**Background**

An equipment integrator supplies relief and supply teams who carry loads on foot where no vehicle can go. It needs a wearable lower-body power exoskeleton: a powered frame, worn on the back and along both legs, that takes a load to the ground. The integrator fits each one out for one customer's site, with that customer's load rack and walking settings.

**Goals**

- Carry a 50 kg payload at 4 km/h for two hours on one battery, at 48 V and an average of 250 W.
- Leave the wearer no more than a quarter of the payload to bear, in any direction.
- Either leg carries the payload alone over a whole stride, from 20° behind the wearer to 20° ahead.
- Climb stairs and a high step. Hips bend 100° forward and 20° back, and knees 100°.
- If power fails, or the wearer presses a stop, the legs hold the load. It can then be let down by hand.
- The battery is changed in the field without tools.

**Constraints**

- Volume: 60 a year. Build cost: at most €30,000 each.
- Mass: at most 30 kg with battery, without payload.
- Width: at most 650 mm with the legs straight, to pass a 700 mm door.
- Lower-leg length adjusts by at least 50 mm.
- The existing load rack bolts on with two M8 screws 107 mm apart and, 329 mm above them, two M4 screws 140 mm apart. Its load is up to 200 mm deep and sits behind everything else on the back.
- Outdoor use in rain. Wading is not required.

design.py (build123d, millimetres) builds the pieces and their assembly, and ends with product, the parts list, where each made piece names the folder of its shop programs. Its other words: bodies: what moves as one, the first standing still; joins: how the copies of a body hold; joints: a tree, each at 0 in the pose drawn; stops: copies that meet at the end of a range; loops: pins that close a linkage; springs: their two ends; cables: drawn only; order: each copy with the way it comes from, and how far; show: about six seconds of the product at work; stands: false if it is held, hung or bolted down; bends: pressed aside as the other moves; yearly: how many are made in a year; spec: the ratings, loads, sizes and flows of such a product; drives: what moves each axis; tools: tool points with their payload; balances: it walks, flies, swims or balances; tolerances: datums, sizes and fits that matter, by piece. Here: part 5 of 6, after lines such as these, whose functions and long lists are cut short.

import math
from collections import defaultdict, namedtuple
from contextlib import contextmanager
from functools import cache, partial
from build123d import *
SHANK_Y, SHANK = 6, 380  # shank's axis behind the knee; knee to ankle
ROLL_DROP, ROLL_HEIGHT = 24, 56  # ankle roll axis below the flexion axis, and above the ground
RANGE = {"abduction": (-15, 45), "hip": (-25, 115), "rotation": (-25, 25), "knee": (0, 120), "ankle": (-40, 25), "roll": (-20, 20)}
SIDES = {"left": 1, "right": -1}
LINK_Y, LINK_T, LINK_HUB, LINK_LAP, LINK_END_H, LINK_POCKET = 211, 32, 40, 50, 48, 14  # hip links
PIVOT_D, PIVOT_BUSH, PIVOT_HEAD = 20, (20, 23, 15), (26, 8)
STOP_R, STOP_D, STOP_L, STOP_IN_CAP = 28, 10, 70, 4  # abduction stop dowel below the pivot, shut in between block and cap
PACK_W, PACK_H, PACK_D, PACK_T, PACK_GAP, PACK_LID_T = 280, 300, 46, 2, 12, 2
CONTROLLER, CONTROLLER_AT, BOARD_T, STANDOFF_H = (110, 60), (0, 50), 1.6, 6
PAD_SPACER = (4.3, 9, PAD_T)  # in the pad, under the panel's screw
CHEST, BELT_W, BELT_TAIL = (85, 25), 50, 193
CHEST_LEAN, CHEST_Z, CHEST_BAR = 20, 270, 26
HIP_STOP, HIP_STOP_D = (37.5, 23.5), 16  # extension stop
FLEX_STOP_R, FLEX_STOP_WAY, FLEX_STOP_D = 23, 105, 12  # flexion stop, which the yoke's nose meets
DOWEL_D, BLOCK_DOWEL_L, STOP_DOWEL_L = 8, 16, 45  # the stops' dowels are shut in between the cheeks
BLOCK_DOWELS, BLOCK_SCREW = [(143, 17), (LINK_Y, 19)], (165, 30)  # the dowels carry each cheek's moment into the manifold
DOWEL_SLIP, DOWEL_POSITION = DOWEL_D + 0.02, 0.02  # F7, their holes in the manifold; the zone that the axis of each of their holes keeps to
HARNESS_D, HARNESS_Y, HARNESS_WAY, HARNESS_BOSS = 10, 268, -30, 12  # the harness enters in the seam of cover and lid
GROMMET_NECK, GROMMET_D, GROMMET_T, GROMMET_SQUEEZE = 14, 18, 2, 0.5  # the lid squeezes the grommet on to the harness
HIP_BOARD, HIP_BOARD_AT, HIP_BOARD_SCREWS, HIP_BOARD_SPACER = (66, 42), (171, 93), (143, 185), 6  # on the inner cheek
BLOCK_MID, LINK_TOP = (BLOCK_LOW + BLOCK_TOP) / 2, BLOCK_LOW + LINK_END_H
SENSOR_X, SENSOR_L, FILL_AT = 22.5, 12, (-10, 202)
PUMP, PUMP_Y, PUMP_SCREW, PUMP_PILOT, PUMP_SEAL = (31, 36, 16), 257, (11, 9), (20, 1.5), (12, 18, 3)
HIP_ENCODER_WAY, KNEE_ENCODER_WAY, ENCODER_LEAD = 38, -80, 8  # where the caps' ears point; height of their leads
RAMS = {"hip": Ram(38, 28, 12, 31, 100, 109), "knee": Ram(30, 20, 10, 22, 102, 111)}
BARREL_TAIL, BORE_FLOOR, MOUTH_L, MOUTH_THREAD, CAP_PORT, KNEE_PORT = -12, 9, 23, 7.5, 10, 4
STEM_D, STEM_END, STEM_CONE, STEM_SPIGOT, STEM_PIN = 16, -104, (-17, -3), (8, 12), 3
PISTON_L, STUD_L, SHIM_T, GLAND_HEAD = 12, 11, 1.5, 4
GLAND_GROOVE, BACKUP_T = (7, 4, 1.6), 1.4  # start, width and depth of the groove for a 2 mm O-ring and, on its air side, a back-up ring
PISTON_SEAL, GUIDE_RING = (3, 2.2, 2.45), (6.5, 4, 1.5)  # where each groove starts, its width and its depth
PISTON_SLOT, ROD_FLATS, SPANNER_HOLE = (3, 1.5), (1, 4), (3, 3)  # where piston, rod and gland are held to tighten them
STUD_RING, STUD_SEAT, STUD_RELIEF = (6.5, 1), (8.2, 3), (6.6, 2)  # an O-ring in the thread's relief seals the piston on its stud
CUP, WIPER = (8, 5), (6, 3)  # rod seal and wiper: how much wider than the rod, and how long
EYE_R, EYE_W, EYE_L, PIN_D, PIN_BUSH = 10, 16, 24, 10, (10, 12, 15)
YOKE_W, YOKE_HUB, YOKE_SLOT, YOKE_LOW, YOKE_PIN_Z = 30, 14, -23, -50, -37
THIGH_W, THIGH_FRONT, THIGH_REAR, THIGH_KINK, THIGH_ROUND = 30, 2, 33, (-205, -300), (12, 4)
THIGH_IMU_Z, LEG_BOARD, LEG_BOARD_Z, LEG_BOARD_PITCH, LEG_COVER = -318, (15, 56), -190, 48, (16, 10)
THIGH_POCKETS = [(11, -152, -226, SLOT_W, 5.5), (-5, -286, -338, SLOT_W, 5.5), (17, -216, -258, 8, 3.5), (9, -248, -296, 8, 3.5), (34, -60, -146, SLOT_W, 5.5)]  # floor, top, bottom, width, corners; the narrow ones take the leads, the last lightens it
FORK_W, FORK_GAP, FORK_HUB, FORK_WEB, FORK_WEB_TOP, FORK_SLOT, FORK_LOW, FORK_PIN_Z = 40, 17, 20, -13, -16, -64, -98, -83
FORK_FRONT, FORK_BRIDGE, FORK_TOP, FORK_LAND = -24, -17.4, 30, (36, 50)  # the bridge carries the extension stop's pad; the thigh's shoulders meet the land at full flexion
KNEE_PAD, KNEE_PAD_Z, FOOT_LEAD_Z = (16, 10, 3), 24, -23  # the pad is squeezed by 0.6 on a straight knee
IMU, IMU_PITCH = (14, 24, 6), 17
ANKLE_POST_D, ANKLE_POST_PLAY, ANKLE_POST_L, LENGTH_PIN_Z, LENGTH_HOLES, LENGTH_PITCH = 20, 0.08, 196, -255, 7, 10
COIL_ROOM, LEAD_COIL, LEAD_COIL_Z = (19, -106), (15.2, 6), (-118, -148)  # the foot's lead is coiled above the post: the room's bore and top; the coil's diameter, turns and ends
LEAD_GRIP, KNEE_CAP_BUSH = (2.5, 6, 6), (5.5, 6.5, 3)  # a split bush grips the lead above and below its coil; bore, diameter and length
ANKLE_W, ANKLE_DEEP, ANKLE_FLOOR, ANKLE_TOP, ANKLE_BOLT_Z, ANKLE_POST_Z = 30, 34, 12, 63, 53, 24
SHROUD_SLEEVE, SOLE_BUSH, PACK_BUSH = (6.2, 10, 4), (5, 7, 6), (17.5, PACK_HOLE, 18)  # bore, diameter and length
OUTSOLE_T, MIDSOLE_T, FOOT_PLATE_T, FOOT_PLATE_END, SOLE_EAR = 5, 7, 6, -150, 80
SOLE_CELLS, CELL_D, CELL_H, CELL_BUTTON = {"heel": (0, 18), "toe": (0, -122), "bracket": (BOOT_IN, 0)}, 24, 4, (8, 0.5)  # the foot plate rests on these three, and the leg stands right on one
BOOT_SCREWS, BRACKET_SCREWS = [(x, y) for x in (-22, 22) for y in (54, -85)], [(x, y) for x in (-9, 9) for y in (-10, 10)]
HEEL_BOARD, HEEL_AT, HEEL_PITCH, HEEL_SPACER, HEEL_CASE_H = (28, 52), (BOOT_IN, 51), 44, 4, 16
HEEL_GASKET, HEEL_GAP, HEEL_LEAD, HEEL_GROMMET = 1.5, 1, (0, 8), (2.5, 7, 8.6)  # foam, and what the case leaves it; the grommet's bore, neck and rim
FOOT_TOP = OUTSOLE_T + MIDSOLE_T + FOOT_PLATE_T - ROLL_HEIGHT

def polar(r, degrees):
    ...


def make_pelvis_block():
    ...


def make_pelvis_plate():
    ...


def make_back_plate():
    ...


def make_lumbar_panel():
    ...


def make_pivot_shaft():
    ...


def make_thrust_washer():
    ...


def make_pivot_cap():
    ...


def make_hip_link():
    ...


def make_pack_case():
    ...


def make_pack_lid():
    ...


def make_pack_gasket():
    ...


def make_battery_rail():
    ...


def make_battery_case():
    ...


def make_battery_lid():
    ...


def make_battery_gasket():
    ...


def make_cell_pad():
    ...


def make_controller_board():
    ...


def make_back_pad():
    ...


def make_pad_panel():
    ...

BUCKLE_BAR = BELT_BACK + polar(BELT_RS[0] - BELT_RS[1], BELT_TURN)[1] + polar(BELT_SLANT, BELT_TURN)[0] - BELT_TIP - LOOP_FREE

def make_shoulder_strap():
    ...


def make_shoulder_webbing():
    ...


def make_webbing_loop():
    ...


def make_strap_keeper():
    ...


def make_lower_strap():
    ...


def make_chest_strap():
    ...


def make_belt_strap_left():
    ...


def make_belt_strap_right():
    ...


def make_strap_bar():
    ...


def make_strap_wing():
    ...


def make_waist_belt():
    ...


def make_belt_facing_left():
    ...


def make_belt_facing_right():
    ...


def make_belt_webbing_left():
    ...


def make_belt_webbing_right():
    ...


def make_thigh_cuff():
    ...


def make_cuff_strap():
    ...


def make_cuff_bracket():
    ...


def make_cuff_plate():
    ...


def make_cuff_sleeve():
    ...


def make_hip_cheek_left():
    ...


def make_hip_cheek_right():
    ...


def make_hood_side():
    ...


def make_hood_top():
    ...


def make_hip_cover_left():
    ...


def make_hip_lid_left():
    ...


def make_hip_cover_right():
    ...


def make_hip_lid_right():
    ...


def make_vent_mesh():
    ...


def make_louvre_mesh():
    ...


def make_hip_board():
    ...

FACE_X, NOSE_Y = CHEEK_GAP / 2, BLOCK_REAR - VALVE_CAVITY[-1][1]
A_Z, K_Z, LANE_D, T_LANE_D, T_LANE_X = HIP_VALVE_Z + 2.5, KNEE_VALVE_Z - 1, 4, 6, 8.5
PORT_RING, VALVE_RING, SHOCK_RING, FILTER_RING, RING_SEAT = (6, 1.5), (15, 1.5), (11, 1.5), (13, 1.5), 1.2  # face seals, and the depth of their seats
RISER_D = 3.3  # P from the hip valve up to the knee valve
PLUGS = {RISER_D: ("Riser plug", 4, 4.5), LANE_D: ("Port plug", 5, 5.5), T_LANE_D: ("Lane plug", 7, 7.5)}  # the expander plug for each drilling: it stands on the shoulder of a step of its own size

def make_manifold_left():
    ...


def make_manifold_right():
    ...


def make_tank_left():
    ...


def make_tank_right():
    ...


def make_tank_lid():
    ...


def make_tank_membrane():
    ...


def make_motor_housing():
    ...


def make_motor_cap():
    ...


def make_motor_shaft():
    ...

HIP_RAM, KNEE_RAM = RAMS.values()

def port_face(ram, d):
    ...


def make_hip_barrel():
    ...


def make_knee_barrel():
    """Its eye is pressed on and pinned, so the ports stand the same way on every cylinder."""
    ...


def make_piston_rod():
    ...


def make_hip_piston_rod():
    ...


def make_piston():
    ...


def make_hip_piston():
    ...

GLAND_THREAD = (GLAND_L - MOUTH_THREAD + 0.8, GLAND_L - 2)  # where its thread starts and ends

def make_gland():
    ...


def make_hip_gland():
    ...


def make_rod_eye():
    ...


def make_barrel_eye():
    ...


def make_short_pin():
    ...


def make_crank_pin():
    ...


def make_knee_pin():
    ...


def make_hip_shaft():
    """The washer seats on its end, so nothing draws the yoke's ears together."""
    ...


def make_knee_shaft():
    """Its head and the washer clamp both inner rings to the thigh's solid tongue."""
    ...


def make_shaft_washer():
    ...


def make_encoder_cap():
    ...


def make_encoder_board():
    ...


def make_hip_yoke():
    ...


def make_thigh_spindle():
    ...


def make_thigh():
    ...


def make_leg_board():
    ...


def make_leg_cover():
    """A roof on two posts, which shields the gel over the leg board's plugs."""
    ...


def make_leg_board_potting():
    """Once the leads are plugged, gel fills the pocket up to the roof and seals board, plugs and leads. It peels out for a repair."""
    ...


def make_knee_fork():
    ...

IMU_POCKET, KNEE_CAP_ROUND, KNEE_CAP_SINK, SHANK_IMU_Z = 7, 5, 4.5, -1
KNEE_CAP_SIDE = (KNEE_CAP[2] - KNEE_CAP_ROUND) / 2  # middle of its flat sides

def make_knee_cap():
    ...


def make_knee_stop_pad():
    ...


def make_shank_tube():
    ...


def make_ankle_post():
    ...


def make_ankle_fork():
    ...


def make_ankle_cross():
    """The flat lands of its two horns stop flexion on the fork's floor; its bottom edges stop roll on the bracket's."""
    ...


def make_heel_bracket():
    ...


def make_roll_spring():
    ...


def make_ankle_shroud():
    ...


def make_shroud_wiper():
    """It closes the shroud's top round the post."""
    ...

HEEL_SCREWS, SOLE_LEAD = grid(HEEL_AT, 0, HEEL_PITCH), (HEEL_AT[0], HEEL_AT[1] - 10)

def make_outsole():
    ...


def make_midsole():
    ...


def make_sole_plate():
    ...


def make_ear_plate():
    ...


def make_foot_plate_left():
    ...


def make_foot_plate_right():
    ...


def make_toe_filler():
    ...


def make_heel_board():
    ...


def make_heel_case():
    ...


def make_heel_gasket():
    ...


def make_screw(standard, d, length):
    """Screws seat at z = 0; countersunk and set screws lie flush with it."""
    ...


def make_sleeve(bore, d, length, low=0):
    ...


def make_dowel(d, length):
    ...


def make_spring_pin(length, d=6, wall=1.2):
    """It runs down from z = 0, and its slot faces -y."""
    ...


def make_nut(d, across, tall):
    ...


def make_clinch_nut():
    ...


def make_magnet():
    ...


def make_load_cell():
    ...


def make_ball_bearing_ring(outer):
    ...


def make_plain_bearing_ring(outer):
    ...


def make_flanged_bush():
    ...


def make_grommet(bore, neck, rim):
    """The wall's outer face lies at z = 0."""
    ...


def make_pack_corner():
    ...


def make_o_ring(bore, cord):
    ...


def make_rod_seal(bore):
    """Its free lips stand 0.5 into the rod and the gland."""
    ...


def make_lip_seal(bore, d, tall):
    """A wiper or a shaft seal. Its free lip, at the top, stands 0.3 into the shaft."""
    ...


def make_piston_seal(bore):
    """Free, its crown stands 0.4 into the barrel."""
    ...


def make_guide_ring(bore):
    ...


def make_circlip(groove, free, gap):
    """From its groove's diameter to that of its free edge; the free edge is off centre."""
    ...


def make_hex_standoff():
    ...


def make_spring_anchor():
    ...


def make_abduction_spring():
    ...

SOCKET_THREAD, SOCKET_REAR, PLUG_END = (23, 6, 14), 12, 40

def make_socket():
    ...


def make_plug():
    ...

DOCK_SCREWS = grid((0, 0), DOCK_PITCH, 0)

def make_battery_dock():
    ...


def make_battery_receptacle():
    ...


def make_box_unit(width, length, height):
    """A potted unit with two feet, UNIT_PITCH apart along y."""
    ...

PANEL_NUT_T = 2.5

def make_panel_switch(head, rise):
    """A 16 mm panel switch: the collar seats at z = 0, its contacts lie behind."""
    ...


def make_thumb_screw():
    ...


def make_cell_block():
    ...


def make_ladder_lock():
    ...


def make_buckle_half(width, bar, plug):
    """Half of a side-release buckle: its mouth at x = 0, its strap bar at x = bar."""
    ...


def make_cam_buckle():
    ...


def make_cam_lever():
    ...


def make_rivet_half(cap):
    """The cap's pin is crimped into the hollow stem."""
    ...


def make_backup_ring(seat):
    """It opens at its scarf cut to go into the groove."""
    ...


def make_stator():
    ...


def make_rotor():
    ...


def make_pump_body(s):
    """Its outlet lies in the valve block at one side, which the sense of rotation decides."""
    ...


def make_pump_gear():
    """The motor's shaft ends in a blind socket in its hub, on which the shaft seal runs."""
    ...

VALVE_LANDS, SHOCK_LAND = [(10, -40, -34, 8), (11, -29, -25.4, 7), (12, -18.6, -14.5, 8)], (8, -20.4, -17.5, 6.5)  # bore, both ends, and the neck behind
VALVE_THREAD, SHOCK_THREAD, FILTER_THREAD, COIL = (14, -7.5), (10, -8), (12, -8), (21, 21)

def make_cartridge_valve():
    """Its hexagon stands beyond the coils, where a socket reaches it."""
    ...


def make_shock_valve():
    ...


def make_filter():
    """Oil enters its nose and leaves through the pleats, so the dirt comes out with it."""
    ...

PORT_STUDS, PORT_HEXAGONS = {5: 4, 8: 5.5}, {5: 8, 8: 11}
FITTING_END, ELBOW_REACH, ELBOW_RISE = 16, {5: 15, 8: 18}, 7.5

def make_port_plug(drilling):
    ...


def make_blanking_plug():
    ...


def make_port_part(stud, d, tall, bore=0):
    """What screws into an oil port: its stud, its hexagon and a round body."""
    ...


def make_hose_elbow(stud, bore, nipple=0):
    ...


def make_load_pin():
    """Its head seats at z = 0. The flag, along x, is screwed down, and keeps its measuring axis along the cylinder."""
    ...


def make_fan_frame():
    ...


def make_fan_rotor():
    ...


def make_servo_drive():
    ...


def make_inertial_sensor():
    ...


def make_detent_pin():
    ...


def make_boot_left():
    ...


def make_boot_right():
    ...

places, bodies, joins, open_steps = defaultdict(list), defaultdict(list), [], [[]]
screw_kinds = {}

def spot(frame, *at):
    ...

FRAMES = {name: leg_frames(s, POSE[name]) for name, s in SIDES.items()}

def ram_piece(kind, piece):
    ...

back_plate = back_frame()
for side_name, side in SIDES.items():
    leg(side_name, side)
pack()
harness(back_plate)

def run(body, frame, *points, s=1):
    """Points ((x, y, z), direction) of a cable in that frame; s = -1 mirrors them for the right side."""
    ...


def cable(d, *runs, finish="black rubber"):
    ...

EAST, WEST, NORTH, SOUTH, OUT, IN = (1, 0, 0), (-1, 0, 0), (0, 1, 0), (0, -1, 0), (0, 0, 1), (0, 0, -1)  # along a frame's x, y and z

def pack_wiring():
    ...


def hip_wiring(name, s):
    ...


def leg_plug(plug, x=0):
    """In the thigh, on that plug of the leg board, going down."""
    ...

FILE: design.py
def leg_wiring(name, s):
    frames = FRAMES[name]
    thigh, shank, ankle = (lambda *points, body=body, frame=frame: run(f"{name} {body}", frames[frame], *points, s=s) for body, frame in (("thigh", "thigh"), ("shank", "shank"), ("shank", "ankle")))
    cable(2.5, run(f"{name} knee barrel", frames["knee barrel"], ((-port_face(KNEE_RAM, 8) - 8, 0, KNEE_PORT - 5), IN), s=s),
          thigh(((-17, 47, -170), (0.6, -0.1, 1)), ((-6, 39, -159), (0.3, -1, 0)), ((-5.6, 22.4, -170), IN), leg_plug("Knee pressure", -2)))

    def down_thigh(plug, x, y):
        """Past the cover's lower post, and down the channel in the lane x, y."""
        side = math.copysign(5.6, x)
        return leg_plug(plug, 2 * x), ((side, 21.4 + y, LEG_BOARD_Z - LEG_BOARD_PITCH / 2 - 1), IN), ((x, 20 + y, -229), IN), ((x, 19.8 + y, -250), IN), ((x, 12 + y, -284), (0, -0.1, -1))

    def round_knee(x, y):
        """Out under the barrel, and slack round the inner side of the knee."""
        return (*thigh(((x, 7 + y, -314), IN), ((x - 3, 14, -333 - y), (-0.6, 1, -0.5)), ((x - 25, 26 + y, -352), (-0.3, 0.4, -1))), *shank(((x - 32, 30 + y, -12), (0, -0.2, -1))))

    cable(2.5, thigh(*down_thigh("Thigh sensor", 1.4, -1.4), ((0, THIGH_POCKETS[1][0] + IMU[2], THIGH_IMU_Z + 3), (0, -1, -0.8))))
    lead, mouth = polar(1, KNEE_ENCODER_WAY), -FORK_W / 2 - ENCODER_LEAD
    cable(2.5, thigh(*down_thigh("Encoder", -1.4, -1.4)), round_knee(-1.4, -1.4), shank(((mouth - 2, 14, -31), (0.1, -1, 0)), *[((mouth, *polar(r, KNEE_ENCODER_WAY)), (0, -lead[0], -lead[1])) for r in (18, 12)]))
    cap_y, cap_z = FORK_FRONT - KNEE_CAP_SIDE, FOOT_LEAD_Z + 2
    into_cap = lambda z: shank(((-36, 0, -38 + z), SOUTH), ((-30, cap_y + 3, cap_z - 5 + z), (0.6, -0.7, 0.5)), ((-16, cap_y, cap_z + z), EAST), ((-9, cap_y, cap_z + z), EAST))
    cable(2.5, thigh(*down_thigh("Shank sensor", -1.4, 1.4)), round_knee(-1.4, 1.4), into_cap(1.4), shank(((-2, cap_y, SHANK_IMU_Z - IMU[1] / 2), OUT)))
    heel = frames["sole"] * Pos(s * HEEL_AT[0], HEEL_AT[1], ROLL_HEIGHT + FOOT_TOP)
    (d, turns), (top, low) = LEAD_COIL, LEAD_COIL_Z  # the coil holds 290 of lead in a length of 30, and draws out to 90 with the shank
    helix = [(polar(d / 2, -90 * k), top + (low - top) * k / (4 * turns), polar(math.pi * d * turns, -90 * k - 90)) for k in range(4 * turns + 1)]
    coil = [((x, SHANK_Y + y, z), (*way, low - top)) for (x, y), z, way in helix]
    cable(2.5, thigh(*down_thigh("Heel", 1.4, 1.4)), round_knee(1.4, 1.4), into_cap(-1.4),
          shank(((0, FORK_FRONT + 3, FOOT_LEAD_Z), NORTH), ((0, FORK_WEB - 1, FOOT_LEAD_Z), NORTH), ((0, -5, -36), IN), ((0, SHANK_Y + 3, -66), (0, 0.3, -1)), ((0, SHANK_Y + 5, FORK_PIN_Z), IN), ((0, SHANK_Y + 5, COIL_ROOM[1]), IN)),
          shank(*coil, ((0, SHANK_Y - 5, ANKLE_POST_Z + ANKLE_POST_L - SHANK), IN), ((-5, SHANK_Y, LENGTH_PIN_Z + LENGTH_HOLES * LENGTH_PITCH), IN), ((-5, SHANK_Y, LENGTH_PIN_Z), IN)),
          ankle(((-5, 0, ANKLE_BOLT_Z), IN), ((-1, -2, 30), IN), ((0, 9, 19), NORTH), ((0, 20, 19), NORTH), ((2, 58, 14), (0, 1, -0.4))),
          run(f"{name} foot", heel, ((2, 24, 46), (0, -0.2, -1)), ((*HEEL_LEAD, HEEL_CASE_H + GROMMET_T), IN), ((*HEEL_LEAD, HEEL_SPACER + BOARD_T + 4.3), IN), s=s))
    round_heel = [(0, -3), (19, 5), (24, 25.5)]
    for cell, bends_at, (x, y) in (("toe", round_heel, (-0.7, -0.9)), ("heel", [], (-0.7, 1)), ("bracket", [], (1.1, 0))):  # load cells
        path = [SOLE_CELLS[cell], *bends_at, (SOLE_LEAD[0] + x, SOLE_LEAD[1] + y)]
        corners = [Vector(*p, OUTSOLE_T + MIDSOLE_T - CELL_H / 2 - 3 * (p == path[-1])) for p in path]
        ways = [(b - a).normalized() for a, b in zip(corners, corners[1:])]
        points = [point for k, (a, b, way) in enumerate(zip(corners, corners[1:], ways)) for point in ((a + way * (5 if k else CELL_D / 2), way), (b - way * 5, way))]
        rise = [((*path[-1], z), OUT) for z in (OUTSOLE_T + MIDSOLE_T, ROLL_HEIGHT + FOOT_TOP + HEEL_SPACER)]
        cable(1.6, run(f"{name} foot", frames["sole"], *[(tuple(at), tuple(way)) for at, way in points], *rise, s=s))


pack_wiring()
for side_name, side in SIDES.items():
    hip_wiring(side_name, side)
    leg_wiring(side_name, side)


# ================================================================ Materials, finishes and bought parts
HARD, SOFT_ALLOY, SHEET, STEEL, PIN_STEEL = "aluminium 7075-T6", "aluminium 6061-T6", "aluminium 5052-H32", "alloy steel 42CrMo4", "stainless steel 420"
GOLD, PALE_GOLD, TAN, OLIVE = "#8f8a5e anodised aluminium", "#b9b68c anodised aluminium", "#9c8656 paint", "#66634c paint"
BRIGHT, BLACK_METAL, BLACK, RUBBER = "aluminium", "#1c1c1e anodised aluminium", "black plastic", "black rubber"
FOAM, BRONZE, BUFFER = ("foam", RUBBER), ("phosphor bronze", "phosphor bronze"), ("TPU", "#b5552a plastic")
MESH = ("fabric", "black fabric")
GREEN_CLOTH, CAMOUFLAGE, OLIVE_CLOTH = "#26332b fabric", "#2c2e26 fabric", "#5c5a45 fabric"
MADE = {
    "Pelvis block": (HARD, GOLD), "Pelvis plate": (HARD, PALE_GOLD), "Back plate": (HARD, PALE_GOLD), "Lumbar panel": (SHEET, OLIVE),
    "Pivot shaft": (PIN_STEEL, "stainless steel"), "Thrust washer": ("acetal (POM)", BLACK), "Pivot cap": (HARD, GOLD), "Hip link": (HARD, GOLD),
    "Pack case": (SHEET, PALE_GOLD), "Pack lid": (SHEET, PALE_GOLD), "Pack gasket": FOAM, "Battery rail": (SOFT_ALLOY, BLACK_METAL), "Battery case": ("PA12", BLACK), "Battery lid": ("ABS", BLACK), "Battery gasket": FOAM, "Cell pad": FOAM,
    **{f"{name} board": ("FR4", "green plastic") for name in ("Controller", "Hip", "Leg", "Encoder", "Heel")},
    "Back pad": ("fabric", CAMOUFLAGE), "Shoulder strap": ("fabric", CAMOUFLAGE), "Strap wing": ("fabric", CAMOUFLAGE), "Shoulder webbing": ("fabric", GREEN_CLOTH),
    "Webbing loop": ("fabric", GREEN_CLOTH), "Lower strap": ("fabric", GREEN_CLOTH), "Strap bar": (SHEET, BLACK_METAL), "Chest strap": ("fabric", GREEN_CLOTH),
    "Waist belt": ("fabric", OLIVE_CLOTH), "Belt strap left": ("fabric", OLIVE_CLOTH), "Belt strap right": ("fabric", OLIVE_CLOTH), "Cuff strap": ("fabric", "#16201c fabric"), "Thigh cuff": ("leather", "#6b4034 leather"),
    **{f"Belt {layer} {name}": ("fabric", OLIVE_CLOTH) for layer in ("facing", "webbing") for name in SIDES}, "Pad panel": ("fabric", CAMOUFLAGE), "Strap keeper": ("fabric", GREEN_CLOTH),
    "Cuff bracket": (SOFT_ALLOY, GOLD), "Cuff plate": (SHEET, GOLD), "Cuff sleeve": ("stainless steel 303", "stainless steel"),
    "Hip cheek left": (HARD, BRIGHT), "Hip cheek right": (HARD, BRIGHT), "Hood side": (SHEET, TAN), "Hood top": (SHEET, TAN),
    "Hip cover left": ("PA12", TAN), "Hip cover right": ("PA12", TAN), "Hip lid left": ("PA12", TAN), "Hip lid right": ("PA12", TAN), "Vent mesh": MESH, "Louvre mesh": MESH,
    "Manifold left": (HARD, BRIGHT), "Manifold right": (HARD, BRIGHT), "Tank left": (SOFT_ALLOY, BRIGHT), "Tank right": (SOFT_ALLOY, BRIGHT), "Tank lid": (SOFT_ALLOY, BRIGHT), "Tank membrane": ("rubber NBR", RUBBER),
    "Motor housing": (SOFT_ALLOY, BLACK_METAL), "Motor cap": (SOFT_ALLOY, BLACK_METAL), "Motor shaft": ("stainless steel 303", "stainless steel"),
    "Hip barrel": (HARD, BLACK_METAL), "Hip piston rod": (STEEL, "chrome"), "Hip piston": BRONZE, "Hip gland": BRONZE, "Rod eye": (HARD, BRIGHT),
    "Knee barrel": (HARD, BLACK_METAL), "Piston rod": (STEEL, "chrome"), "Piston": BRONZE, "Gland": BRONZE, "Barrel eye": (HARD, BRIGHT),
    "Short pin": (PIN_STEEL, "stainless steel"), "Crank pin": (PIN_STEEL, "stainless steel"), "Knee pin": (PIN_STEEL, "stainless steel"),
    "Hip shaft": (PIN_STEEL, "stainless steel"), "Knee shaft": (PIN_STEEL, "stainless steel"), "Shaft washer": (HARD, BRIGHT), "Encoder cap": ("PA12", "#77736a plastic"),
    "Hip yoke": (STEEL, "zinc steel"), "Thigh spindle": (PIN_STEEL, "stainless steel"), "Thigh": (HARD, GOLD), "Leg cover": ("PA12", BLACK),
    "Knee fork": (HARD, GOLD), "Knee cap": (SOFT_ALLOY, GOLD), "Knee stop pad": BUFFER, "Shank tube": (HARD, GOLD),
    "Ankle post": (STEEL, "zinc steel"), "Ankle fork": (HARD, BRIGHT), "Ankle cross": (HARD, BRIGHT), "Heel bracket": (HARD, BRIGHT), "Roll spring": BUFFER, "Ankle shroud": ("PA12", BLACK), "Shroud wiper": ("acetal (POM)", BLACK),
    "Foot plate left": (HARD, BLACK_METAL), "Foot plate right": (HARD, BLACK_METAL), "Sole plate": (HARD, BRIGHT), "Ear plate": (HARD, BRIGHT),
    "Toe filler": ("rubber NR", RUBBER), "Midsole": FOAM, "Outsole": ("rubber NR", RUBBER), "Heel case": ("PA12", BLACK), "Heel gasket": FOAM,
}


def thread(male, d, pitch, start, end, x=0, y=0):
    return {"male": male, "d": d, "pitch": pitch, "from": [x, y, start], "to": [x, y, end]}


PLANNED_THREADS = {"Rod eye": [thread(False, 8, 1, -EYE_L, STUD_L + 1 - EYE_L)]}
for kind, ram in RAMS.items():
    PLANNED_THREADS |= {
        f"{kind.title()} barrel": [thread(False, ram.seat + 2, 1, ram.end + MOUTH_L, ram.end + MOUTH_L - MOUTH_THREAD)],
        ram_piece(kind, "Gland"): [thread(True, ram.seat + 2, 1, *GLAND_THREAD)],
        ram_piece(kind, "Piston rod"): [thread(True, 8, 1, -STUD_SEAT[1], -STUD_L), thread(True, 8, 1, ram.rod_l + STUD_RELIEF[1], ram.rod_l + STUD_L)],
        ram_piece(kind, "Piston"): [thread(False, 8, 1, PISTON_SLOT[1], PISTON_L - STUD_SEAT[1])],
    }


def unit(name, material, finish, grams, *threads, **more):
    return {"bought": name, "material": material, "finish": finish, "grams": grams, **({"threads": list(threads)} if threads else {}), **more}


def dowel_unit(d, length):
    return unit(f"hardened dowel pin {d} m6 x {length}, steel, ISO 8734", "hardened steel, 60 HRC", "steel", round(0.00613 * d * d * length, 1))

def seal_units(kind):
    ram = RAMS[kind]
    return {ram_piece(kind, piece): entry for piece, entry in {
        "Piston seal": unit(f"hydraulic piston seal {ram.bore} x {ram.bore - 2 * PISTON_SEAL[2]:g} x {PISTON_SEAL[1]}, polyurethane, double acting, 400 bar", "TPU", "blue plastic", 0.4),
        "Guide ring": unit(f"split piston guide ring {ram.bore} x {ram.bore - 2 * GUIDE_RING[2]:g} x {GUIDE_RING[1]}, acetal", "acetal (POM)", BLACK, 0.5, flexible=True),
        "Seal retainer": unit(f"support washer {ram.rod + CUP[0] - 2} x {ram.seat} x {SHIM_T}, steel", "steel", "steel", round(0.00925 * (ram.seat**2 - (ram.rod + CUP[0] - 2) ** 2), 1)),
        "Rod seal": unit(f"hydraulic rod seal {ram.rod} x {ram.rod + CUP[0]} x {CUP[1]}, polyurethane u-cup, 400 bar", "TPU", "blue plastic", 1),
        "Wiper": unit(f"press-in rod wiper {ram.rod} x {ram.rod + WIPER[0]} x {WIPER[1]}, polyurethane", "TPU", "blue plastic", 0.4),
        "Gland seal": {"bought": f"ORING {ram.seat - 4}x2"},
        "Back-up ring": unit(f"split back-up ring {ram.seat - 2 * GLAND_GROOVE[2]:g} x {ram.seat} x {BACKUP_T}, scarf cut, PTFE", "PTFE", "white plastic", round(0.0145 * ram.seat, 1), flexible=True),
    }.items()}


SMALL_PORT, LARGE_PORT, PANEL, VALVE_PORT = thread(True, 5, 0.8, 0, -PORT_STUDS[5]), thread(True, 8, 1, 0, -PORT_STUDS[8]), thread(True, 16, 1, 0, -9.5), thread(True, VALVE_THREAD[0], 1, 0, VALVE_THREAD[1])
MOTOR = "frameless brushless motor 50 x 25, 48 V, 0.75 N m rated at 16 A, 1.75 N m peak, 10000 rpm, Hall sensors"
PUMP_NAME, FAN_NAME = "hydraulic gear pump 0.45 mL/rev, 10000 rpm, with check valve and 180 bar relief valve", "axial fan 40 x 40 x 10, 24 V, 11 m3/h, IP68"
VALVE_NAME = "proportional cartridge valve {} with two sealed solenoids and a manual override, spring-centred with {}, M14 x 1, 250 bar 6 L/min, 24 V 8 W".format
CONNECTOR = "M23, 2 power pins 60 V 50 A and 4 signal pins, IP67"
BATTERY_CONNECTOR = "of a blind-mate battery connector, 2 floating blades 60 V 100 A, with flange seal, IP67 when mated"
PLAIN_BEARING = "spherical plain bearing GE 15, 15 x 26 x 12, PTFE lined, 17 kN dynamic, 42 kN static"
BOOT = "leather ankle boot, 305 long, with four M5 inserts in its sole"
BOUGHT = {
    **screw_kinds,
    "Abduction stop dowel": dowel_unit(STOP_D, STOP_L),
    **{name: dowel_unit(DOWEL_D, length) for name, length in (("Hip stop dowel", STOP_DOWEL_L), ("Block dowel", BLOCK_DOWEL_L), ("Twist pin", THIGH_W))},
    **{name: unit(f"slotted spring pin ISO 8752 6 x {length}, heavy duty, 26.04 kN", "spring steel", "blackened steel", round(0.1315 * length, 1)) for name, length in (("Spindle pin", YOKE_W), ("Shank pin", FORK_W))},
    "Stem pin": unit(f"slotted spring pin ISO 8752 {STEM_PIN} x {EYE_W}, heavy duty, 6.32 kN", "spring steel", "blackened steel", 0.5),
    "Joint bearing outer ring": unit(PLAIN_BEARING, "steel", "steel", 12), "Joint bearing inner ring": unit(PLAIN_BEARING, "steel", "chrome", 15),
    "Motor bearing outer ring": {"bought": "BEARING 688"}, "Motor bearing inner ring": {"bought": "BEARING 688"},
    **seal_units("hip"), **seal_units("knee"), **{f"Valve seal {land[0]}": {"bought": f"ORING {land[0] - 2}x1"} for land in (*VALVE_LANDS, SHOCK_LAND)},
    "Port seal": {"bought": "ORING 6x1.5"}, "Stud seal": {"bought": "ORING 6.5x1"},
    "Valve mouth seal": {"bought": "ORING 15x1.5"}, "Shock mouth seal": {"bought": "ORING 11x1.5"}, "Filter mouth seal": {"bought": "ORING 13x1.5"},
    "Board standoff": {"bought": "STANDOFF M3x6"}, "Threaded insert": {"bought": "INSERT M3x4"}, "Strap washer": {"bought": "ISO7089 M4"}, "Clinch nut": {"bought": "CLINCH M5"},
    "Encoder magnet": unit("diametric encoder magnet in an aluminium carrier 10 x 5, for steel shafts", "aluminium", BRIGHT, 1.4),
    "Pivot bush": unit("wrapped composite bush 20 x 23 x 15", "steel", "steel", 11),
    "Pin bush": unit("wrapped composite bush 10 x 12 x 15", "steel", "steel", 4),
    "Flanged bush": unit("flanged composite bush 20 x 23 x 16.5, flange 30", "steel", "steel", 16),
    "Pin circlip": unit("shaft circlip DIN 471 10 x 1, groove 9.6 x 1.1", "spring steel", "blackened steel", 0.4, flexible=True),
    "Hip stop sleeve": unit("polyurethane buffer sleeve 8 x 16 x 30, 90 Shore A", *BUFFER, 5),
    "Flexion stop sleeve": unit("polyurethane buffer sleeve 8 x 12 x 30, 90 Shore A", *BUFFER, 2.3),
    "Spring anchor": unit("spring anchor M6, hexagon 12", "stainless steel 303", "stainless steel", 20, thread(True, 6, 1, 0, -9)),
    "Abduction spring": unit("tension spring 3 x 20, 25 coils, free length 103, 6.7 N/mm", "spring steel", "zinc steel", 80),
    "Pack spacer": unit("aluminium round spacer M5 x 12, plain, outside 10", "aluminium", BRIGHT, 2),
    "Pad spacer": unit("aluminium round spacer M4 x 12, plain, outside 9", "aluminium", BRIGHT, 1.6),
    **{name: unit(f"round spacer M3 x {length}, bore 3.2, outside 6, nylon", "PA6", "white plastic", 0.1) for name, length in (("Heel spacer", HEEL_SPACER), ("Leg board spacer", HEEL_SPACER), ("Hip board spacer", HIP_BOARD_SPACER))},
    "Shroud sleeve": unit("compression limiter 6.2 x 10 x 4, steel", "steel", "zinc steel", 1.5),
    "Sole cable bush": unit("cable bush 5 x 7 x 6, nylon", "PA6", BLACK, 0.1),
    "Knee cap bush": unit("cable bush 5.5 x 6.5 x 3, nylon", "PA6", BLACK, 0.1),
    "Lead grip": unit("split strain relief bush 2.5 x 6 x 6, nitrile", "rubber NBR", RUBBER, 0.2),
    "Leg board potting": unit("non-slump silicone potting gel, clear, re-enterable", "silicone", "clear", 11),
    "Harness grommet": unit("cord grip grommet 14 x 10 for a 2 mm wall, nitrile", "rubber NBR", RUBBER, 1.1),
    "Heel grommet": unit("split sealing grommet 7 x 2.5 for a 2 mm wall, nitrile", "rubber NBR", RUBBER, 0.4),
    "Pack corner seal": unit("quarter-round rubber profile R4 x 44, EPDM", "rubber EPDM", RUBBER, 0.7),
    "Pack cable bush": unit("cable bush 17.5 x 20 x 18, nylon", "PA6", BLACK, 1.5),
    "Pack post": unit("hexagon standoff M5 x 44, female-female, 8 across flats, aluminium", "aluminium", BRIGHT, 5, thread(False, 5, 0.8, 0, PACK_D - PACK_T)),
    "Socket": unit(f"circular panel socket with square flange {CONNECTOR}", "zinc", "chrome", 48, thread(True, SOCKET_THREAD[0], 1, *SOCKET_THREAD[1:])),
    "Plug": unit(f"keyed cable plug with coupling ring {CONNECTOR}", "aluminium", "chrome", 45, thread(False, SOCKET_THREAD[0], 1, *SOCKET_THREAD[1:])),
    "Converter": unit("DC-DC converter 48 V to 24 V, 100 W", "aluminium", BLACK_METAL, 95),
    "Battery dock": unit(f"right-angle plug {BATTERY_CONNECTOR}", "PA6-GF30", BLACK, 55, *[thread(False, 3, 0.5, 0, 8, x, y) for x, y in DOCK_SCREWS]),
    "Battery receptacle": unit(f"touch-proof socket {BATTERY_CONNECTOR}", "PA6-GF30", BLACK, 24),
    "Contactor": unit("sealed DC contactor 60 V 100 A, coil 24 V 4 W", "PA6", BLACK, 190),
    "Fuse holder": unit("twin fuse holder with bolt-down fuses 58 V 80 A and 58 V 5 A", "PA6", BLACK, 50),
    "Leg fuse holder": unit("twin fuse holder with two fuses 58 V 40 A and a 100 A return stud", "PA6", BLACK, 45),
    "Stop button": unit("sealed emergency stop button M16, mushroom head 30, 2 NC contacts 60 V 3 A", "PA6", "red plastic", 22, PANEL),
    "Main switch": unit("latching push switch 16 mm, 60 V 5 A", "stainless steel", "stainless steel", 16, PANEL),
    "Panel nut": unit("thin panel nut M16x1, hexagon 19, 2.5 thick, brass", "brass", "nickel", 2.4, thread(False, 16, 1, 0, PANEL_NUT_T)),
    "Cell block": unit("lithium-ion battery 48 V 12.5 Ah, 13 x 5 cells 18650, with 80 A protection board and thermistor", "PVC", "blue plastic", 3200),
    "Thumb screw": unit("knurled thumb screw M5 x 16", "stainless steel", "stainless steel", 16, thread(True, 5, 0.8, 0, -16)),
    "Ladder lock": unit("ladder lock buckle 38 mm, acetal, black", "acetal (POM)", BLACK, 7),
    **{f"Belt buckle {half}": unit("slim side-release belt buckle for 50 webbing, adjustable at both ends, acetal", "acetal (POM)", BLACK, 15) for half in ("plug", "socket")},
    **{f"Chest buckle {half}": unit("slim side-release chest buckle for 25 webbing, acetal", "acetal (POM)", BLACK, 5) for half in ("plug", "socket")},
    "Cam buckle": unit("cam buckle 30 mm, sew-on", "acetal (POM)", BLACK, 11), "Cam lever": unit("cam buckle 30 mm, sew-on", "aluminium", BRIGHT, 9),
    **{f"Rivet {half}": unit("double-cap tubular rivet 4 x 7, head 8, nickel-plated brass", "brass", "nickel", 0.6) for half in ("stem", "cap")},
    "Stator": unit(MOTOR, "steel", "copper", 205), "Rotor": unit(MOTOR, "steel", "steel", 75),
    **{f"Pump {part} {name}": unit(f"{sense} {PUMP_NAME}", "steel", "steel", grams) for name, sense in zip(SIDES, ("clockwise", "anticlockwise")) for part, grams in (("body", 145), ("gear", 9))},
    "Motor plug": unit("blanking plug for a 6 hole, nitrile", "rubber NBR", RUBBER, 0.2),
    "Pump shaft seal": unit("rotary shaft seal 12 x 18 x 3, fkm, for 10 bar", "rubber FKM", RUBBER, 0.8),
    "Hip valve": unit(VALVE_NAME("4/3", "A shut on a leak-free seat and B open to the tank"), "steel", "blackened steel", 75, VALVE_PORT),
    "Knee valve": unit(VALVE_NAME("3/3", "its work port shut on a leak-free seat"), "steel", "blackened steel", 75, VALVE_PORT),
    "Shock valve": unit("cartridge shock and suction valve M10 x 1, set to 210 bar", "steel", "zinc steel", 10, thread(True, SHOCK_THREAD[0], 1, 0, SHOCK_THREAD[1])),
    **{name: unit(f"ball expander sealing plug {d} x {length}, 350 bar", "stainless steel", "stainless steel", round(0.0053 * d * d * length, 1)) for name, d, length in PLUGS.values()},
    "Filter": unit("screw-in pressure filter M12 x 1, 20 cm2 of pleated stainless mesh, 25 micron, with 3 bar bypass valve, 250 bar 6 L/min", "stainless steel", "stainless steel", 17, thread(True, FILTER_THREAD[0], 1, 0, FILTER_THREAD[1])),
    "Charging valve": unit("gas charging valve M5 with sealing ring and cap, 20 bar", "brass", "nickel", 3, SMALL_PORT),
    "Pressure sensor": unit("miniature pressure sensor M8 x 1 with sealing ring, 250 bar, 5 V", "stainless steel", "stainless steel", 9, LARGE_PORT),
    "Pump sensor": unit("miniature pressure and temperature sensor M8 x 1 with sealing ring, 250 bar, 5 V", "stainless steel", "stainless steel", 9, LARGE_PORT),
    "Load pin": unit("load pin 10 x 55 with flag, 15 kN both ways, amplified, 5 V", "stainless steel", "stainless steel", 40),
    "Breather": unit("sintered breather M5", "brass", "brass", 2, SMALL_PORT),
    "Bleed screw": unit("bleed valve M5 with sealing ring, 400 bar", "steel", "zinc steel", 3, SMALL_PORT),
    "Fill coupling": unit("self-closing fill coupling M5 with sealing ring", "steel", "zinc steel", 4, SMALL_PORT),
    "Hose fitting": unit("hydraulic hose fitting M5 with sealing ring, straight, 400 bar", "steel", "zinc steel", 5, SMALL_PORT),
    "Hose elbow": unit("hydraulic hose banjo M5 with sealing rings and bleed nipple, swivelling, 400 bar", "steel", "zinc steel", 9, SMALL_PORT),
    "Knee hose fitting": unit("hydraulic hose fitting M8 x 1 with sealing ring, straight, bore 5, 400 bar", "steel", "zinc steel", 9, LARGE_PORT),
    "Knee hose elbow": unit("hydraulic hose banjo M8 x 1 with sealing rings, swivelling, bore 5, 400 bar", "steel", "zinc steel", 16, LARGE_PORT),
    "Fan frame": unit(FAN_NAME, "PBT-GF30", BLACK, 9.9), "Fan rotor": unit(FAN_NAME, "PBT-GF30", BLACK, 6.8),
    "Servo drive": unit("potted servo drive 48 V, 20 A continuous, 40 A peak, CAN", "aluminium", BLACK_METAL, 65),
    "Inertial sensor": unit("inertial sensor 6 axes, 5 V, CAN", "aluminium", BLACK_METAL, 5),
    "Detent pin": unit("detent pin 6 x 28 with ring, stainless, 17 kN double shear", "stainless steel 304", "stainless steel", 11),
    "Load cell": unit("disc load cell 24 x 4, 200 kg, full bridge 5 V", "stainless steel", "stainless steel", 13),
    **{f"Boot {name}": unit(f"{name} {BOOT}", "leather", "#1b1a19 leather", 520, *[thread(False, 5, 0.8, 0, 8, x, y) for x, y in BOOT_SCREWS]) for name in SIDES},
}

if __name__ == "__main__":
    assembly = Compound(children=[
        *[at * make_pelvis_block() for at in places["Pelvis block"]],  # Pelvis block
        *[at * make_pivot_shaft() for at in places["Pivot shaft"]],  # Pivot shaft
        *[at * make_dowel(STOP_D, STOP_L) for at in places["Abduction stop dowel"]],  # Abduction stop dowel
        *[at * make_socket() for at in places["Socket"]],  # Socket
        *[at * make_screw("ISO7380", 3, 8) for at in places["Button screw M3x8"]],  # Button screw M3x8
        *[at * make_pelvis_plate() for at in places["Pelvis plate"]],  # Pelvis plate
        *[at * make_screw("ISO7380", 5, 12) for at in places["Button screw M5x12"]],  # Button screw M5x12
        *[at * make_back_plate() for at in places["Back plate"]],  # Back plate
        *[at * make_screw("ISO7380", 5, 12) for at in places["Button screw M5x12 bright"]],  # Button screw M5x12 bright
        *[at * make_thrust_washer() for at in places["Thrust washer"]],  # Thrust washer
        *[at * make_hip_link() for at in places["Hip link"]],  # Hip link
        *[at * make_sleeve(*PIVOT_BUSH) for at in places["Pivot bush"]],  # Pivot bush
        *[at * make_spring_anchor() for at in places["Spring anchor"]],  # Spring anchor
        *[at * make_pivot_cap() for at in places["Pivot cap"]],  # Pivot cap
        *[at * make_screw("ISO10642", 8, 20) for at in places["Countersunk screw M8x20"]],  # Countersunk screw M8x20
        *[at * make_abduction_spring() for at in places["Abduction spring"]],  # Abduction spring
        *[at * make_plug() for at in places["Plug"]],  # Plug
        *[at * make_hip_cheek_right() for at in places["Hip cheek right"]],  # Hip cheek right
        *[at * make_plain_bearing_ring(True) for at in places["Joint bearing outer ring"]],  # Joint bearing outer ring
        *[at * make_plain_bearing_ring(False) for at in places["Joint bearing inner ring"]],  # Joint bearing inner ring
        *[at * make_dowel(DOWEL_D, BLOCK_DOWEL_L) for at in places["Block dowel"]],  # Block dowel
        *[at * make_manifold_left() for at in places["Manifold left"]],  # Manifold left
        *[at * make_port_plug(LANE_D) for at in places["Port plug"]],  # Port plug
        *[at * make_port_plug(T_LANE_D) for at in places["Lane plug"]],  # Lane plug
        *[at * make_port_plug(RISER_D) for at in places["Riser plug"]],  # Riser plug
        *[at * make_cartridge_valve() for at in places["Hip valve"]],  # Hip valve
        *[at * make_o_ring(*VALVE_RING) for at in places["Valve mouth seal"]],  # Valve mouth seal
        *[at * make_o_ring(10, 1) for at in places["Valve seal 12"]],  # Valve seal 12
        *[at * make_o_ring(9, 1) for at in places["Valve seal 11"]],  # Valve seal 11
        *[at * make_o_ring(8, 1) for at in places["Valve seal 10"]],  # Valve seal 10
        *[at * make_cartridge_valve() for at in places["Knee valve"]],  # Knee valve
        *[at * make_shock_valve() for at in places["Shock valve"]],  # Shock valve
        *[at * make_o_ring(*SHOCK_RING) for at in places["Shock mouth seal"]],  # Shock mouth seal
        *[at * make_o_ring(6, 1) for at in places["Valve seal 8"]],  # Valve seal 8
        *[at * make_port_part(8, 10, SENSOR_L) for at in places["Pump sensor"]],  # Pump sensor
        *[at * make_port_part(5, 6, 11) for at in places["Fill coupling"]],  # Fill coupling
        *[at * make_port_part(8, 10, FITTING_END, 5) for at in places["Knee hose fitting"]],  # Knee hose fitting
        *[at * make_port_part(5, 7, FITTING_END, 3) for at in places["Hose fitting"]],  # Hose fitting
        *[at * make_o_ring(*PORT_RING) for at in places["Port seal"]],  # Port seal
        *[at * make_tank_left() for at in places["Tank left"]],  # Tank left
        *[at * make_tank_membrane() for at in places["Tank membrane"]],  # Tank membrane
        *[at * make_tank_lid() for at in places["Tank lid"]],  # Tank lid
        *[at * make_screw("ISO7380", 3, 20) for at in places["Button screw M3x20"]],  # Button screw M3x20
        *[at * make_screw("ISO7380", 3, 35) for at in places["Button screw M3x35"]],  # Button screw M3x35
        *[at * make_filter() for at in places["Filter"]],  # Filter
        *[at * make_o_ring(*FILTER_RING) for at in places["Filter mouth seal"]],  # Filter mouth seal
        *[at * make_port_part(5, 7, 12) for at in places["Charging valve"]],  # Charging valve
        *[at * make_pump_body(1) for at in places["Pump body left"]],  # Pump body left
        *[at * make_pump_body(-1) for at in places["Pump body right"]],  # Pump body right
        *[at * make_pump_gear() for at in places["Pump gear left"]],  # Pump gear left
        *[at * make_pump_gear() for at in places["Pump gear right"]],  # Pump gear right
        *[at * make_lip_seal(*PUMP_SEAL) for at in places["Pump shaft seal"]],  # Pump shaft seal
        *[at * make_motor_housing() for at in places["Motor housing"]],  # Motor housing
        *[at * make_blanking_plug() for at in places["Motor plug"]],  # Motor plug
        *[at * make_screw("ISO10642", 4, 30) for at in places["Countersunk screw M4x30"]],  # Countersunk screw M4x30
        *[at * make_ball_bearing_ring(True) for at in places["Motor bearing outer ring"]],  # Motor bearing outer ring
        *[at * make_ball_bearing_ring(False) for at in places["Motor bearing inner ring"]],  # Motor bearing inner ring
        *[at * make_stator() for at in places["Stator"]],  # Stator
        *[at * make_motor_shaft() for at in places["Motor shaft"]],  # Motor shaft
        *[at * make_rotor() for at in places["Rotor"]],  # Rotor
        *[at * make_motor_cap() for at in places["Motor cap"]],  # Motor cap
        *[at * make_screw("ISO7380", 3, 6) for at in places["Button screw M3x6"]],  # Button screw M3x6
        *[at * make_screw("ISO4762", 6, 16) for at in places["Cap screw M6x16"]],  # Cap screw M6x16
        *[at * make_dowel(DOWEL_D, STOP_DOWEL_L) for at in places["Hip stop dowel"]],  # Hip stop dowel
        *[at * make_sleeve(DOWEL_D, HIP_STOP_D, YOKE_W) for at in places["Hip stop sleeve"]],  # Hip stop sleeve
        *[at * make_sleeve(DOWEL_D, FLEX_STOP_D, YOKE_W) for at in places["Flexion stop sleeve"]],  # Flexion stop sleeve
        *[at * make_hip_shaft() for at in places["Hip shaft"]],  # Hip shaft
        *[at * make_magnet() for at in places["Encoder magnet"]],  # Encoder magnet
        *[at * make_load_pin() for at in places["Load pin"]],  # Load pin
        *[at * make_screw("ISO7380", 4, 8) for at in places["Button screw M4x8"]],  # Button screw M4x8
        *[at * make_hip_barrel() for at in places["Hip barrel"]],  # Hip barrel
        *[at * make_hip_piston_rod() for at in places["Hip piston rod"]],  # Hip piston rod
        *[at * make_o_ring(*STUD_RING) for at in places["Stud seal"]],  # Stud seal
        *[at * make_hip_piston() for at in places["Hip piston"]],  # Hip piston
        *[at * make_guide_ring(HIP_RAM.bore) for at in places["Hip guide ring"]],  # Hip guide ring
        *[at * make_piston_seal(HIP_RAM.bore) for at in places["Hip piston seal"]],  # Hip piston seal
        *[at * make_sleeve(HIP_RAM.rod + CUP[0] - 2, HIP_RAM.seat - 0.1, SHIM_T) for at in places["Hip seal retainer"]],  # Hip seal retainer
        *[at * make_hip_gland() for at in places["Hip gland"]],  # Hip gland
        *[at * make_rod_seal(HIP_RAM.rod) for at in places["Hip rod seal"]],  # Hip rod seal
        *[at * make_o_ring(HIP_RAM.seat - 4, 2) for at in places["Hip gland seal"]],  # Hip gland seal
        *[at * make_backup_ring(HIP_RAM.seat) for at in places["Hip back-up ring"]],  # Hip back-up ring
        *[at * make_lip_seal(HIP_RAM.rod, HIP_RAM.rod + WIPER[0], WIPER[1]) for at in places["Hip wiper"]],  # Hip wiper
        *[at * make_rod_eye() for at in places["Rod eye"]],  # Rod eye
        *[at * make_sleeve(*PIN_BUSH) for at in places["Pin bush"]],  # Pin bush
        *[at * make_hose_elbow(5, 3, 4) for at in places["Hose elbow"]],  # Hose elbow
        *[at * make_hip_yoke() for at in places["Hip yoke"]],  # Hip yoke
        *[at * make_thigh_spindle() for at in places["Thigh spindle"]],  # Thigh spindle
        *[at * make_spring_pin(YOKE_W) for at in places["Spindle pin"]],  # Spindle pin
        *[at * make_crank_pin() for at in places["Crank pin"]],  # Crank pin
        *[at * make_circlip(9.6, 13.2, 2) for at in places["Pin circlip"]],  # Pin circlip
        *[at * make_hip_cheek_left() for at in places["Hip cheek left"]],  # Hip cheek left
        *[at * make_screw("ISO4026", 3, 6) for at in places["Set screw M3x6"]],  # Set screw M3x6
        *[at * make_shaft_washer() for at in places["Shaft washer"]],  # Shaft washer
        *[at * make_screw("ISO10642", 6, 16) for at in places["Countersunk screw M6x16"]],  # Countersunk screw M6x16
        *[at * make_screw("ISO4762", 6, 65) for at in places["Cap screw M6x65"]],  # Cap screw M6x65
        *[at * make_encoder_cap() for at in places["Encoder cap"]],  # Encoder cap
        *[at * make_encoder_board() for at in places["Encoder board"]],  # Encoder board
        *[at * make_screw("TAPPING", 2.2, 6.5) for at in places["Tapping screw 2.2x6.5"]],  # Tapping screw 2.2x6.5
        *[at * make_servo_drive() for at in places["Servo drive"]],  # Servo drive
        *[at * make_sleeve(3.2, 6, HIP_BOARD_SPACER) for at in places["Hip board spacer"]],  # Hip board spacer
        *[at * make_hip_board() for at in places["Hip board"]],  # Hip board
        *[at * make_hood_top() for at in places["Hood top"]],  # Hood top
        *[at * make_hood_side() for at in places["Hood side"]],  # Hood side
        *[at * make_hip_cover_left() for at in places["Hip cover left"]],  # Hip cover left
        *[at * make_louvre_mesh() for at in places["Louvre mesh"]],  # Louvre mesh
        *[at * make_screw("ISO7380", 4, 12) for at in places["Button screw M4x12"]],  # Button screw M4x12
        *[at * make_grommet(HARNESS_D, GROMMET_NECK, GROMMET_D) for at in places["Harness grommet"]],  # Harness grommet
        *[at * make_hip_lid_left() for at in places["Hip lid left"]],  # Hip lid left
        *[at * make_vent_mesh() for at in places["Vent mesh"]],  # Vent mesh
        *[at * make_sleeve(3, 4, 4, -4) for at in places["Threaded insert"]],  # Threaded insert
        *[at * make_fan_frame() for at in places["Fan frame"]],  # Fan frame
        *[at * make_fan_rotor() for at in places["Fan rotor"]],  # Fan rotor
        *[at * make_screw("ISO7380", 3, 14) for at in places["Button screw M3x14"]],  # Button screw M3x14
        *[at * make_thigh() for at in places["Thigh"]],  # Thigh
        *[at * make_flanged_bush() for at in places["Flanged bush"]],  # Flanged bush
        *[at * make_inertial_sensor() for at in places["Inertial sensor"]],  # Inertial sensor
        *[at * make_sleeve(3.2, 6, HEEL_SPACER) for at in places["Leg board spacer"]],  # Leg board spacer
        *[at * make_leg_board() for at in places["Leg board"]],  # Leg board
        *[at * make_leg_cover() for at in places["Leg cover"]],  # Leg cover
        *[at * make_leg_board_potting() for at in places["Leg board potting"]],  # Leg board potting
        *[at * make_dowel(DOWEL_D, THIGH_W) for at in places["Twist pin"]],  # Twist pin
        *[at * make_knee_fork() for at in places["Knee fork"]],  # Knee fork
        *[at * make_knee_stop_pad() for at in places["Knee stop pad"]],  # Knee stop pad
        *[at * make_shank_tube() for at in places["Shank tube"]],  # Shank tube
        *[at * make_spring_pin(FORK_W) for at in places["Shank pin"]],  # Shank pin
        *[at * make_knee_shaft() for at in places["Knee shaft"]],  # Knee shaft
        *[at * make_screw("ISO4026", 4, 8) for at in places["Set screw M4x8"]],  # Set screw M4x8
        *[at * make_knee_cap() for at in places["Knee cap"]],  # Knee cap
        *[at * make_sleeve(*KNEE_CAP_BUSH) for at in places["Knee cap bush"]],  # Knee cap bush
        *[at * make_sleeve(*LEAD_GRIP) for at in places["Lead grip"]],  # Lead grip
        *[at * make_screw("ISO4762", 4, 20) for at in places["Cap screw M4x20"]],  # Cap screw M4x20
        *[at * make_knee_barrel() for at in places["Knee barrel"]],  # Knee barrel
        *[at * make_piston_rod() for at in places["Piston rod"]],  # Piston rod
        *[at * make_piston() for at in places["Piston"]],  # Piston
        *[at * make_guide_ring(KNEE_RAM.bore) for at in places["Guide ring"]],  # Guide ring
        *[at * make_piston_seal(KNEE_RAM.bore) for at in places["Piston seal"]],  # Piston seal
        *[at * make_sleeve(KNEE_RAM.rod + CUP[0] - 2, KNEE_RAM.seat - 0.1, SHIM_T) for at in places["Seal retainer"]],  # Seal retainer
        *[at * make_gland() for at in places["Gland"]],  # Gland
        *[at * make_rod_seal(KNEE_RAM.rod) for at in places["Rod seal"]],  # Rod seal
        *[at * make_o_ring(KNEE_RAM.seat - 4, 2) for at in places["Gland seal"]],  # Gland seal
        *[at * make_backup_ring(KNEE_RAM.seat) for at in places["Back-up ring"]],  # Back-up ring
        *[at * make_lip_seal(KNEE_RAM.rod, KNEE_RAM.rod + WIPER[0], WIPER[1]) for at in places["Wiper"]],  # Wiper
        *[at * make_barrel_eye() for at in places["Barrel eye"]],  # Barrel eye
        *[at * make_spring_pin(EYE_W, STEM_PIN, 0.6) for at in places["Stem pin"]],  # Stem pin
        *[at * make_hose_elbow(8, 5) for at in places["Knee hose elbow"]],  # Knee hose elbow
        *[at * make_port_part(8, 10, SENSOR_L) for at in places["Pressure sensor"]],  # Pressure sensor
        *[at * make_port_part(5, 4, 9) for at in places["Bleed screw"]],  # Bleed screw
        *[at * make_port_part(5, 7, 5) for at in places["Breather"]],  # Breather
        *[at * make_short_pin() for at in places["Short pin"]],  # Short pin
        *[at * make_knee_pin() for at in places["Knee pin"]],  # Knee pin
        *[at * make_ankle_fork() for at in places["Ankle fork"]],  # Ankle fork
        *[at * make_ankle_post() for at in places["Ankle post"]],  # Ankle post
        *[at * make_ankle_shroud() for at in places["Ankle shroud"]],  # Ankle shroud
        *[at * make_shroud_wiper() for at in places["Shroud wiper"]],  # Shroud wiper
        *[at * make_sleeve(*SHROUD_SLEEVE) for at in places["Shroud sleeve"]],  # Shroud sleeve
        *[at * make_screw("ISO4762", 6, 40) for at in places["Cap screw M6x40"]],  # Cap screw M6x40
        *[at * make_screw("ISO7380", 4, 5) for at in places["Button screw M4x5"]],  # Button screw M4x5
        *[at * make_detent_pin() for at in places["Detent pin"]],  # Detent pin
        *[at * make_ankle_cross() for at in places["Ankle cross"]],  # Ankle cross
        *[at * make_foot_plate_left() for at in places["Foot plate left"]],  # Foot plate left
        *[at * make_foot_plate_right() for at in places["Foot plate right"]],  # Foot plate right
        *[at * make_screw("ISO10642", 5, 16) for at in places["Countersunk screw M5x16"]],  # Countersunk screw M5x16
        *[at * make_sleeve(*SOLE_BUSH) for at in places["Sole cable bush"]],  # Sole cable bush
        *[at * make_heel_bracket() for at in places["Heel bracket"]],  # Heel bracket
        *[at * make_screw("ISO7380", 6, 16) for at in places["Button screw M6x16"]],  # Button screw M6x16
        *[at * make_roll_spring() for at in places["Roll spring"]],  # Roll spring
        *[at * make_sleeve(3.2, 6, HEEL_SPACER) for at in places["Heel spacer"]],  # Heel spacer
        *[at * make_heel_gasket() for at in places["Heel gasket"]],  # Heel gasket
        *[at * make_heel_board() for at in places["Heel board"]],  # Heel board
        *[at * make_heel_case() for at in places["Heel case"]],  # Heel case
        *[at * make_grommet(*HEEL_GROMMET) for at in places["Heel grommet"]],  # Heel grommet
        *[at * make_boot_left() for at in places["Boot left"]],  # Boot left
        *[at * make_toe_filler() for at in places["Toe filler"]],  # Toe filler
        *[at * make_load_cell() for at in places["Load cell"]],  # Load cell
        *[at * make_midsole() for at in places["Midsole"]],  # Midsole
        *[at * make_outsole() for at in places["Outsole"]],  # Outsole
        *[at * make_sole_plate() for at in places["Sole plate"]],  # Sole plate
        *[at * make_ear_plate() for at in places["Ear plate"]],  # Ear plate
        *[at * make_cuff_bracket() for at in places["Cuff bracket"]],  # Cuff bracket
        *[at * make_screw("ISO4762", 5, 12) for at in places["Cap screw M5x12"]],  # Cap screw M5x12
        *[at * make_thigh_cuff() for at in places["Thigh cuff"]],  # Thigh cuff
        *[at * make_cuff_plate() for at in places["Cuff plate"]],  # Cuff plate
        *[at * make_rivet_half(False) for at in places["Rivet stem"]],  # Rivet stem
        *[at * make_rivet_half(True) for at in places["Rivet cap"]],  # Rivet cap
        *[at * make_cuff_sleeve() for at in places["Cuff sleeve"]],  # Cuff sleeve
        *[at * make_cam_buckle() for at in places["Cam buckle"]],  # Cam buckle
        *[at * make_cam_lever() for at in places["Cam lever"]],  # Cam lever
        *[at * make_cuff_strap() for at in places["Cuff strap"]],  # Cuff strap
        *[at * make_manifold_right() for at in places["Manifold right"]],  # Manifold right
        *[at * make_tank_right() for at in places["Tank right"]],  # Tank right
        *[at * make_hip_cover_right() for at in places["Hip cover right"]],  # Hip cover right
        *[at * make_hip_lid_right() for at in places["Hip lid right"]],  # Hip lid right
        *[at * make_boot_right() for at in places["Boot right"]],  # Boot right
        *[at * make_sleeve(5.3, 10, PACK_GAP) for at in places["Pack spacer"]],  # Pack spacer
        *[at * make_pack_case() for at in places["Pack case"]],  # Pack case
        *[at * make_pack_corner() for at in places["Pack corner seal"]],  # Pack corner seal
        *[at * make_sleeve(3, 4.2, STANDOFF_H) for at in places["Board standoff"]],  # Board standoff
        *[at * make_hex_standoff() for at in places["Pack post"]],  # Pack post
        *[at * make_screw("ISO7380", 5, 25) for at in places["Button screw M5x25"]],  # Button screw M5x25
        *[at * make_sleeve(*PACK_BUSH) for at in places["Pack cable bush"]],  # Pack cable bush
        *[at * make_controller_board() for at in places["Controller board"]],  # Controller board
        *[at * make_box_unit(44, 46, 22) for at in places["Converter"]],  # Converter
        *[at * make_box_unit(44, 44, 36) for at in places["Contactor"]],  # Contactor
        *[at * make_box_unit(30, 44, 22) for at in places["Fuse holder"]],  # Fuse holder
        *[at * make_box_unit(20, 44, 18) for at in places["Leg fuse holder"]],  # Leg fuse holder
        *[at * make_panel_switch(30, 22) for at in places["Stop button"]],  # Stop button
        *[at * make_nut(16, 19, PANEL_NUT_T) for at in places["Panel nut"]],  # Panel nut
        *[at * make_panel_switch(15, 9) for at in places["Main switch"]],  # Main switch
        *[at * make_pack_lid() for at in places["Pack lid"]],  # Pack lid
        *[at * make_clinch_nut() for at in places["Clinch nut"]],  # Clinch nut
        *[at * make_battery_dock() for at in places["Battery dock"]],  # Battery dock
        *[at * make_pack_gasket() for at in places["Pack gasket"]],  # Pack gasket
        *[at * make_battery_rail() for at in places["Battery rail"]],  # Battery rail

        *[at * make_screw("ISO10642", 5, 20) for at in places["Countersunk screw M5x20"]],  # Countersunk screw M5x20
        *[at * make_battery_case() for at in places["Battery case"]],  # Battery case
        *[at * make_cell_block() for at in places["Cell block"]],  # Cell block
        *[at * make_battery_lid() for at in places["Battery lid"]],  # Battery lid
        *[at * make_screw("TAPPING", 2.9, 9.5) for at in places["Tapping screw 2.9x9.5"]],  # Tapping screw 2.9x9.5
        *[at * make_battery_receptacle() for at in places["Battery receptacle"]],  # Battery receptacle
        *[at * make_cell_pad() for at in places["Cell pad"]],  # Cell pad
        *[at * make_battery_gasket() for at in places["Battery gasket"]],  # Battery gasket
        *[at * make_thumb_screw() for at in places["Thumb screw"]],  # Thumb screw
        *[at * make_back_pad() for at in places["Back pad"]],  # Back pad
        *[at * make_pad_panel() for at in places["Pad panel"]],  # Pad panel
        *[at * make_sleeve(*PAD_SPACER) for at in places["Pad spacer"]],  # Pad spacer
        *[at * make_screw("ISO7380", 4, 20) for at in places["Button screw M4x20 bright"]],  # Button screw M4x20 bright
        *[at * make_waist_belt() for at in places["Waist belt"]],  # Waist belt
        *[at * make_belt_facing_left() for at in places["Belt facing left"]],  # Belt facing left
        *[at * make_belt_webbing_left() for at in places["Belt webbing left"]],  # Belt webbing left
        *[at * make_belt_facing_right() for at in places["Belt facing right"]],  # Belt facing right
        *[at * make_belt_webbing_right() for at in places["Belt webbing right"]],  # Belt webbing right
        *[at * make_lumbar_panel() for at in places["Lumbar panel"]],  # Lumbar panel
        *[at * make_buckle_half(BELT_W, BUCKLE_BAR, True) for at in places["Belt buckle plug"]],  # Belt buckle plug
        *[at * make_buckle_half(BELT_W, BUCKLE_BAR, False) for at in places["Belt buckle socket"]],  # Belt buckle socket
        *[at * make_belt_strap_left() for at in places["Belt strap left"]],  # Belt strap left
        *[at * make_shoulder_strap() for at in places["Shoulder strap"]],  # Shoulder strap
        *[at * make_shoulder_webbing() for at in places["Shoulder webbing"]],  # Shoulder webbing
        *[at * make_sleeve(4.3, 9, 0.8) for at in places["Strap washer"]],  # Strap washer
        *[at * make_strap_keeper() for at in places["Strap keeper"]],  # Strap keeper
        *[at * make_ladder_lock() for at in places["Ladder lock"]],  # Ladder lock
        *[at * make_webbing_loop() for at in places["Webbing loop"]],  # Webbing loop
        *[at * make_strap_wing() for at in places["Strap wing"]],  # Strap wing
        *[at * make_lower_strap() for at in places["Lower strap"]],  # Lower strap
        *[at * make_strap_bar() for at in places["Strap bar"]],  # Strap bar
        *[at * make_buckle_half(CHEST[1], CHEST_BAR, True) for at in places["Chest buckle plug"]],  # Chest buckle plug
        *[at * make_chest_strap() for at in places["Chest strap"]],  # Chest strap
        *[at * make_belt_strap_right() for at in places["Belt strap right"]],  # Belt strap right
        *[at * make_buckle_half(CHEST[1], CHEST_BAR, False) for at in places["Chest buckle socket"]],  # Chest buckle socket
    ])


def gait(seconds, pump, **legs):
    return {"move": {f"{name} {axis}": angle for name, angles in legs.items() for axis, angle in zip([*RANGE, "pump"], [*angles, pump])}, "seconds": seconds}


def oil_way(name, bar, bore, *ends):
    start, end = (spot(FRAMES[name]["hip"], SIDES[name] * x, y, z) for x, y, z in ends)
    return {"of": "hydraulic oil", "bar": bar, "in": start, "out": end, "bore": bore}


def dowelled(sides, depth):
    """The tolerances of a cheek or manifold: its joint face and first two dowel holes are the datums, and each face's two holes are reamed in one set-up."""
    holes = [[s * (FACE_X + depth), y, z] for s in sides for y, z in BLOCK_DOWELS]
    return {"general": "ISO 2768-mK", "datums": [[sides[0] * FACE_X, LINK_Y, BLOCK_MID], *holes[:2]], "features": [{"at": at, "position": DOWEL_POSITION} for at in holes]}


STANDING, STEP_UP, STEP_ASIDE = (0, 0, 0, 0, 0, 0), (0, 78, 0, 92, 12, 0), (26, 30, 10, 40, 10, -12)
